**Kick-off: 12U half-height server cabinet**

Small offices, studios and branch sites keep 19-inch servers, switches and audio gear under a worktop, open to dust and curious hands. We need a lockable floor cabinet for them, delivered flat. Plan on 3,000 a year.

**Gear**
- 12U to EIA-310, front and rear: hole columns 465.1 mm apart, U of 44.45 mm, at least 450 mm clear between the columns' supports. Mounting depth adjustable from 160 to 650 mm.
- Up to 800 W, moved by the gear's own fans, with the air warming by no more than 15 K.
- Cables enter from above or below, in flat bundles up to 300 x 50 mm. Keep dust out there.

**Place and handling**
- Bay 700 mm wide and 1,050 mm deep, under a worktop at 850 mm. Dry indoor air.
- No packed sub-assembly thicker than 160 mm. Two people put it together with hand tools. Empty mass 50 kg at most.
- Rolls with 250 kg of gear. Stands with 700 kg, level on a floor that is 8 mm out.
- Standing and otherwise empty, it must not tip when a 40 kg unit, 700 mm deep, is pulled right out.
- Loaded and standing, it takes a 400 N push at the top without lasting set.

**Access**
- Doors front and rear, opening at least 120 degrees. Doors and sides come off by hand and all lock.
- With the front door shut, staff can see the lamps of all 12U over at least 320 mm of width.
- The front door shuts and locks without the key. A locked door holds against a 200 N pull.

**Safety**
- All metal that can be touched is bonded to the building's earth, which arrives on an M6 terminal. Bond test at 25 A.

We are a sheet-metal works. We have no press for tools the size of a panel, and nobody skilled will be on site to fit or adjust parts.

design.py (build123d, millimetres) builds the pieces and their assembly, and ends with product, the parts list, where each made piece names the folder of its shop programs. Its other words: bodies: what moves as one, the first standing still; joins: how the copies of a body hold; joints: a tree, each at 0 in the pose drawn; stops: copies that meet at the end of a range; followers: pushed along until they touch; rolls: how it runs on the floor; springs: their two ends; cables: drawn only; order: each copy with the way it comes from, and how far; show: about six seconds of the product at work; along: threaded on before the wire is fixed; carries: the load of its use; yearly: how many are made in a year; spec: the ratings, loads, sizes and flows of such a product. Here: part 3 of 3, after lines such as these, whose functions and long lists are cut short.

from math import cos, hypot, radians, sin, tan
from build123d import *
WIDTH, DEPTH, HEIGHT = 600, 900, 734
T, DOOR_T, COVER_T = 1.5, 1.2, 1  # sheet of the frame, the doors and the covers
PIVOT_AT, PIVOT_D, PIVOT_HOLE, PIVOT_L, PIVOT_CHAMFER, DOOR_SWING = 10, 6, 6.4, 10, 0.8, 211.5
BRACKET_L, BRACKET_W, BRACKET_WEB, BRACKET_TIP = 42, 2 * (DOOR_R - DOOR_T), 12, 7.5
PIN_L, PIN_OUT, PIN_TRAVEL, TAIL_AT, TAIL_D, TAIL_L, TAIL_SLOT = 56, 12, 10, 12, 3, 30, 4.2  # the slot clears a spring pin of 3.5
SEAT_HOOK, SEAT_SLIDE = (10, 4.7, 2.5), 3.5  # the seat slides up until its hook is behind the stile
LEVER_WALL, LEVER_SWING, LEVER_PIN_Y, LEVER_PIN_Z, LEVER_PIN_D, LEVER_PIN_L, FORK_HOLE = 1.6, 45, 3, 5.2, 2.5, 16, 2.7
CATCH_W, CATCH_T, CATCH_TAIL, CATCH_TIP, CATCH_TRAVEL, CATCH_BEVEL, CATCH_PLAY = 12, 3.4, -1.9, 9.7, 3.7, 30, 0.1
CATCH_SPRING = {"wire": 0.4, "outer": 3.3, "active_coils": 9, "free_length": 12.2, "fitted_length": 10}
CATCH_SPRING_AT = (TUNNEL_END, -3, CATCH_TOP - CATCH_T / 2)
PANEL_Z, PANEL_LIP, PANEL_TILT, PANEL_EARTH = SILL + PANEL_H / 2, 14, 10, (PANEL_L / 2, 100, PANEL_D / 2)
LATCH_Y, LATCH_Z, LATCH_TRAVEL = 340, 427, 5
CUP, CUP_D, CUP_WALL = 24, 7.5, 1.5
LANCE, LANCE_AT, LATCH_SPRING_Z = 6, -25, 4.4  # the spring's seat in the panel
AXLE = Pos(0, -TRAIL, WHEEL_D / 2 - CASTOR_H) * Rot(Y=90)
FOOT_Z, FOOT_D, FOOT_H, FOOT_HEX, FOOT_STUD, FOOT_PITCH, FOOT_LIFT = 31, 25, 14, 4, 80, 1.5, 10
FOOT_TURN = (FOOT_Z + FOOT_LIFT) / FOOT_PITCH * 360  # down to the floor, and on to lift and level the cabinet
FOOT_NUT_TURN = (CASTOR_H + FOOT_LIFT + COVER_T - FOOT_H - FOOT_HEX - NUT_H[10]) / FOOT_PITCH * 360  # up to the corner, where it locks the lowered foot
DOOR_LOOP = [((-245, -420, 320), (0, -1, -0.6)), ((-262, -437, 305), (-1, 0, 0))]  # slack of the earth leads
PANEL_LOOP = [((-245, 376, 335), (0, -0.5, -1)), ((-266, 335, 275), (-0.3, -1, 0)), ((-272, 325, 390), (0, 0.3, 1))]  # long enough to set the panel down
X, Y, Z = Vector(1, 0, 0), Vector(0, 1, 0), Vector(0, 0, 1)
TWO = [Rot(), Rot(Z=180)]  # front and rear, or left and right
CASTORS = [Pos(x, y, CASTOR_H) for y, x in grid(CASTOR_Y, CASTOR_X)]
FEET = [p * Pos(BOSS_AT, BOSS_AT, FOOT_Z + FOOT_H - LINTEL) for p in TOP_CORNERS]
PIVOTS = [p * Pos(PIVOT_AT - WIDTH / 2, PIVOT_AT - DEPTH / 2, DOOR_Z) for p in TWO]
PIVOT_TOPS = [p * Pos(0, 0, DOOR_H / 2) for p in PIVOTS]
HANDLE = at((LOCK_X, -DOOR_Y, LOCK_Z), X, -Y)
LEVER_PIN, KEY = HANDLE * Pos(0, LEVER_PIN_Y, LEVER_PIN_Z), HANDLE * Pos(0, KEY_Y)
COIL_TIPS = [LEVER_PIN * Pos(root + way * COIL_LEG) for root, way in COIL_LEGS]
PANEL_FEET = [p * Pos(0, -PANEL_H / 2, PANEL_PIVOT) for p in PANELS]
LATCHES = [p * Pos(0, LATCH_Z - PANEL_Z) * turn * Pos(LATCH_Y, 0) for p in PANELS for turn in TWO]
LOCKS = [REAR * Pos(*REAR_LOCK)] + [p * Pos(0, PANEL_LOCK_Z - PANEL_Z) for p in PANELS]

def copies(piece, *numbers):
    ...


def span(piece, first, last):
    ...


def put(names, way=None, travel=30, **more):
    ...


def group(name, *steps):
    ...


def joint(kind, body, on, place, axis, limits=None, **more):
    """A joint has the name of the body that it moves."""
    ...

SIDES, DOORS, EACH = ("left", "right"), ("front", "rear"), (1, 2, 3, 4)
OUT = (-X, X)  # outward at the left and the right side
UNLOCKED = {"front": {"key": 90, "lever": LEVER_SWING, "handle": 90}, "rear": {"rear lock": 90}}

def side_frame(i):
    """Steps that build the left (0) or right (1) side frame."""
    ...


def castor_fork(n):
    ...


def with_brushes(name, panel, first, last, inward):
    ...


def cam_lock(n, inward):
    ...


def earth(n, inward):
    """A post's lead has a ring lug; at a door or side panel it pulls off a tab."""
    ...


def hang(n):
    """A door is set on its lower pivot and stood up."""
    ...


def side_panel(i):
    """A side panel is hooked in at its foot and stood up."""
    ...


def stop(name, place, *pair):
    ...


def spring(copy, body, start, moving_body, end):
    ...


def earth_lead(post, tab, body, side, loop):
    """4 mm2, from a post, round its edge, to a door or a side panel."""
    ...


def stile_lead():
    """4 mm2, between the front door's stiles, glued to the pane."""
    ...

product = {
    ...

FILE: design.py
    "joints": [
        joint("hinge", "front door", "frame", PIVOTS[0], -Z, [0, DOOR_SWING], after=UNLOCKED["front"]),
        joint("hinge", "handle", "front door", HANDLE, Y, [0, 90], after={"key": 90, "lever": LEVER_SWING}, holds_by=["Spindle ring-1", "Handle seat-1"]),
        joint("hinge", "lever", "handle", LEVER_PIN, -X, [0, LEVER_SWING], after={"key": 90}),
        joint("hinge", "key", "lever", KEY, -Y, [0, 90]),  # the catch's spring turns it back
        joint("slide", "catch", "lever", KEY * Pos(0, 0, CATCH_SPRING_AT[2]), -X, [0, CATCH_TRAVEL]),
        joint("hinge", "rear door", "frame", PIVOTS[1], -Z, [0, DOOR_SWING], after=UNLOCKED["rear"]),
        joint("hinge", "rear lock", "rear door", LOCKS[0], -Y, [0, 90], holds_by=["Lock plug-1", "Lock body-1"]),
        *[joint("slide", f"{door} pin", f"{door} door", p, -Z, [0, PIN_TRAVEL], after={**UNLOCKED[door], f"{door} door": 90}) for door, p in zip(DOORS, PIVOT_TOPS)],
        *[joint("hinge", f"{side} panel", "frame", PANEL_FEET[i], Y * (2 * i - 1), [0, PANEL_TILT], lifts_off=True,
                after={f"{side} lock": 90, f"latch {2 * i + 1}": LATCH_TRAVEL, f"latch {2 * i + 2}": LATCH_TRAVEL}) for i, side in enumerate(SIDES)],
        *[joint("hinge", f"{side} lock", f"{side} panel", LOCKS[i + 1], OUT[i], [0, 90], holds_by=[f"Lock plug-{i + 2}", f"Lock body-{i + 2}"])
          for i, side in enumerate(SIDES)],
        *[joint("slide", f"latch {n}", f"{SIDES[n > 2]} panel", p, -p.x_axis.direction, [0, LATCH_TRAVEL]) for n, p in enumerate(LATCHES, 1)],
        *[joint("hinge", f"fork {n}", "frame", p, Z) for n, p in enumerate(CASTORS, 1)],
        *[joint("hinge", f"wheel {n}", f"fork {n}", p * AXLE, X) for n, p in enumerate(CASTORS, 1)],
        # A foot has no stop. Its last turns lift the cabinet off its castors, with 16 of its thread still in the corner
        *[joint("screw", f"foot {n}", "frame", p, -Z, [0, FOOT_TURN], pitch=FOOT_PITCH) for n, p in enumerate(FEET, 1)],
        *[joint("screw", f"foot nut {n}", f"foot {n}", p, Z, [0, FOOT_NUT_TURN], pitch=FOOT_PITCH, after={f"foot {n}": FOOT_TURN}) for n, p in enumerate(FEET, 1)],
    ],
    "stops": [
        stop("front door", 0, "Door buffer-1", "Post-2"), stop("rear door", 0, "Door buffer-4", "Post-4"),
        *[stop("handle", end, "Handle spindle-1", "Handle seat-1") for end in (0, 90)],
        *[stop("lever", end, "Handle lever-1", "Handle seat-1") for end in (0, LEVER_SWING)],
        *[stop(f"{side} panel", PANEL_TILT, f"Side panel-{i + 1}", f"Member rib-{4 * i + 1}") for i, side in enumerate(SIDES)],
        *[stop(f"{door} pin", end, f"Pivot tail-{n}", f"Pivot bracket-{2 * n - 1}") for n, door in enumerate(DOORS, 1) for end in (0, PIN_TRAVEL)],
        *[stop(f"latch {n}", end, f"Latch grip-{n}", f"Side panel-{(n + 1) // 2}") for n in EACH for end in (0, LATCH_TRAVEL)],
        *[stop(f"foot nut {n}", FOOT_NUT_TURN, f"Foot nut-{n}", f"Bottom corner-{n}") for n in EACH],
    ],
    "followers": [{"joint": "catch", "between": ["Lever catch-1", "Key plug-1"], "toward": -1}],
    "springs": [
        *[spring(f"Pivot spring-{i + 1}", f"{DOORS[i]} door", p * Pos(0, 0, T - BRACKET_L), f"{DOORS[i]} pin", p * Pos(0, 0, -TAIL_AT - TAIL_D / 2))
          for i, p in enumerate(PIVOT_TOPS)],
        *[spring(f"Latch spring-{n}", f"{SIDES[n > 2]} panel", p * Pos(LANCE_AT + COVER_T / 2, 0, LATCH_SPRING_Z),
                 f"latch {n}", p * Pos(-CUP / 2, 0, LATCH_SPRING_Z)) for n, p in enumerate(LATCHES, 1)],
        spring("Lever spring-1", "handle", COIL_TIPS[1], "lever", COIL_TIPS[0]),
        spring("Catch spring-1", "lever", KEY * Pos(CATCH_SPRING_AT), "catch", KEY * Pos(CATCH_SPRING_AT) * Pos(CATCH_SPRING["fitted_length"], 0)),
    ],
    "rolls": {"along": [0, 1, 0], "wheels": [[f"wheel {n}", f"Castor tyre-{n}"] for n in EACH]},
    # The last lead earths the lock stile through the hinge stile; with the door shut its handle's cam also bears on a bare land of the post
    "cables": [earth_lead(0, 4, "front door", TWO[0], DOOR_LOOP), earth_lead(2, 5, "rear door", TWO[1], DOOR_LOOP),
               earth_lead(3, 6, "left panel", TWO[0], PANEL_LOOP), earth_lead(1, 7, "right panel", TWO[1], PANEL_LOOP),
               stile_lead()],
    "order": [
        *side_frame(0), *side_frame(1),
        put(["@left frame"]), put(span("Cross brace", 1, 4), X, 70), put(["@right frame"], X, 70),
        put(copies("Brace screw", 1, 2, 3, 4, 9, 10, 11, 12), -Z), put(copies("Brace screw", 5, 6, 7, 8, 13, 14, 15, 16), Z),
        put(copies("Cage nut", 1, 2, 3, 4, 13, 14, 15, 16), -X, 60), put(span("Cage nut", 5, 12), X, 60),
        put(span("Corner cap", 5, 8), -Z, 40),
        *[put([f"Castor plate-{n}", *castor_fork(n), f"Castor wheel-{n}", f"Castor tyre-{n}"], -Z) for n in EACH],
        *[put([f"{piece}-{4 * n - 2 + 2 * i - k}" for n in EACH for k in (0, 1)], path=[drop * Z, 40 * out])
          for piece, drop in (("Castor washer", -2), ("Castor screw, thread lock", -12)) for i, out in enumerate(OUT)],
        *[group(f"foot {n}", put([f"Foot stud-{n}", f"Foot pad-{n}"]), put([f"Foot nut-{n}"], Z, 80)) for n in EACH],
        *[put([f"@foot {n}"], -Z, 60) for n in EACH],
        *side_panel(0), *side_panel(1),
        with_brushes("front floor", "Port panel-1", 3, 3, Z), with_brushes("rear floor", "Port panel-2", 4, 4, Z),
        *[put([floor], Z, HEIGHT) for floor in ("Floor panel-1", "@front floor", "@rear floor")], put(span("Floor screw", 1, 6), Z),
        put(copies("Mounting rail", 1, 4), X, 60), put(copies("Mounting rail", 2, 3), -X, 60),
        put(copies("Rail screw", 1, 2, 3, 4, 13, 14, 15, 16), X), put(span("Rail screw", 5, 12), -X),
        *earth(1, X), *earth(2, -X), *earth(3, -X), *earth(4, X), put(["Main earth washer-1"], Y), put(["Main earth nut-1"], Y),
        group("handle", put(["Handle lever-1"]), put(["Catch spring-1"], X), put(["Lever catch-1"], X), put(["Key barrel-1", "Key plug-1"], -Y),
              put(["Key pin-1"], X), put(["Lever spring-1"], Y), put(["Handle spindle-1"], Y), put(["Lever pin-1"], -X),
              put(["Handle seat-1"], Y, 50, aside={"Lever catch-1": -3 * X}), put(["Spindle ring-1"], Y)),
        group("lock stile", put(["Lock stile-1"]), put(span("Clamp stud", 6, 10), Y), put(["@handle"], path=[-SEAT_SLIDE * Z, -40 * Y]),
              put(copies("Serrated washer", 5, 6), Y), put(copies("Seat screw", 1, 2), Y), put(span("Door buffer", 1, 3), Y)),
        group("glass", put(["Door glass-1"]), put(["Glass gasket-1"], -X), put(["Glass gasket-2"], X), put(["Badge-1"], -Y)),
        *[group(f"clamp {n}", put([f"Glass clamp-{n}"]), put([f"Setting block-{n}"], -Y)) for n in (1, 2)],
        group("front door", put(["Hinge stile-1"]), put(copies("Pivot bracket", 1, 2), Y), put([*span("Clamp stud", 1, 5), "Stile stud-1"], Y),
              put(["Pivot spring-1"], X), put(["@glass"], Y), put(["@lock stile"], -Y, 40), put(["@clamp 1"], Y), put(["@clamp 2"], Y),
              put(span("Serrated washer", 7, 16), Y), put(copies("Earth lug", 5, 6), Y), put(span("Clamp nut", 1, 10), Y), *earth(5, Y)),
        group("rear door", put(["Rear door-1"]), put(copies("Pivot bracket", 3, 4), -Y), put(["Earth stud-1"], Y), put(["Pivot spring-2"], -X),
              *cam_lock(1, -Y), put(span("Door buffer", 4, 6), -Y), *earth(6, -Y)),
        put(copies("Lower pivot", 1, 2), Z, 15), *hang(1), *hang(2), put(span("Corner cap", 1, 4), Z, 40),
        with_brushes("roof", "Roof-1", 1, 2, -Z), put(["@roof"], Z), put(span("Roof screw", 1, 4), Z),
    ],
    "show": [
        {"move": {"key": 90}, "seconds": 0.6}, {"move": {"lever": LEVER_SWING}, "seconds": 0.5}, {"move": {"handle": 90}, "seconds": 0.8},
        {"move": {"front door": 120}, "seconds": 2},
        {"move": {"right lock": 90, "latch 3": LATCH_TRAVEL, "latch 4": LATCH_TRAVEL}, "seconds": 0.8}, {"move": {"right panel": PANEL_TILT}, "seconds": 1.2},
    ],
    "carries": [{"on": span("Mounting rail", 1, 4), "newtons": 7850}],
    "spec": {"size": [WIDTH, DEPTH, HEIGHT], "grams": 43500, "rated_kg": 800, "mates": [["Mounting rail-1", "rack 19 posts"]]},
}
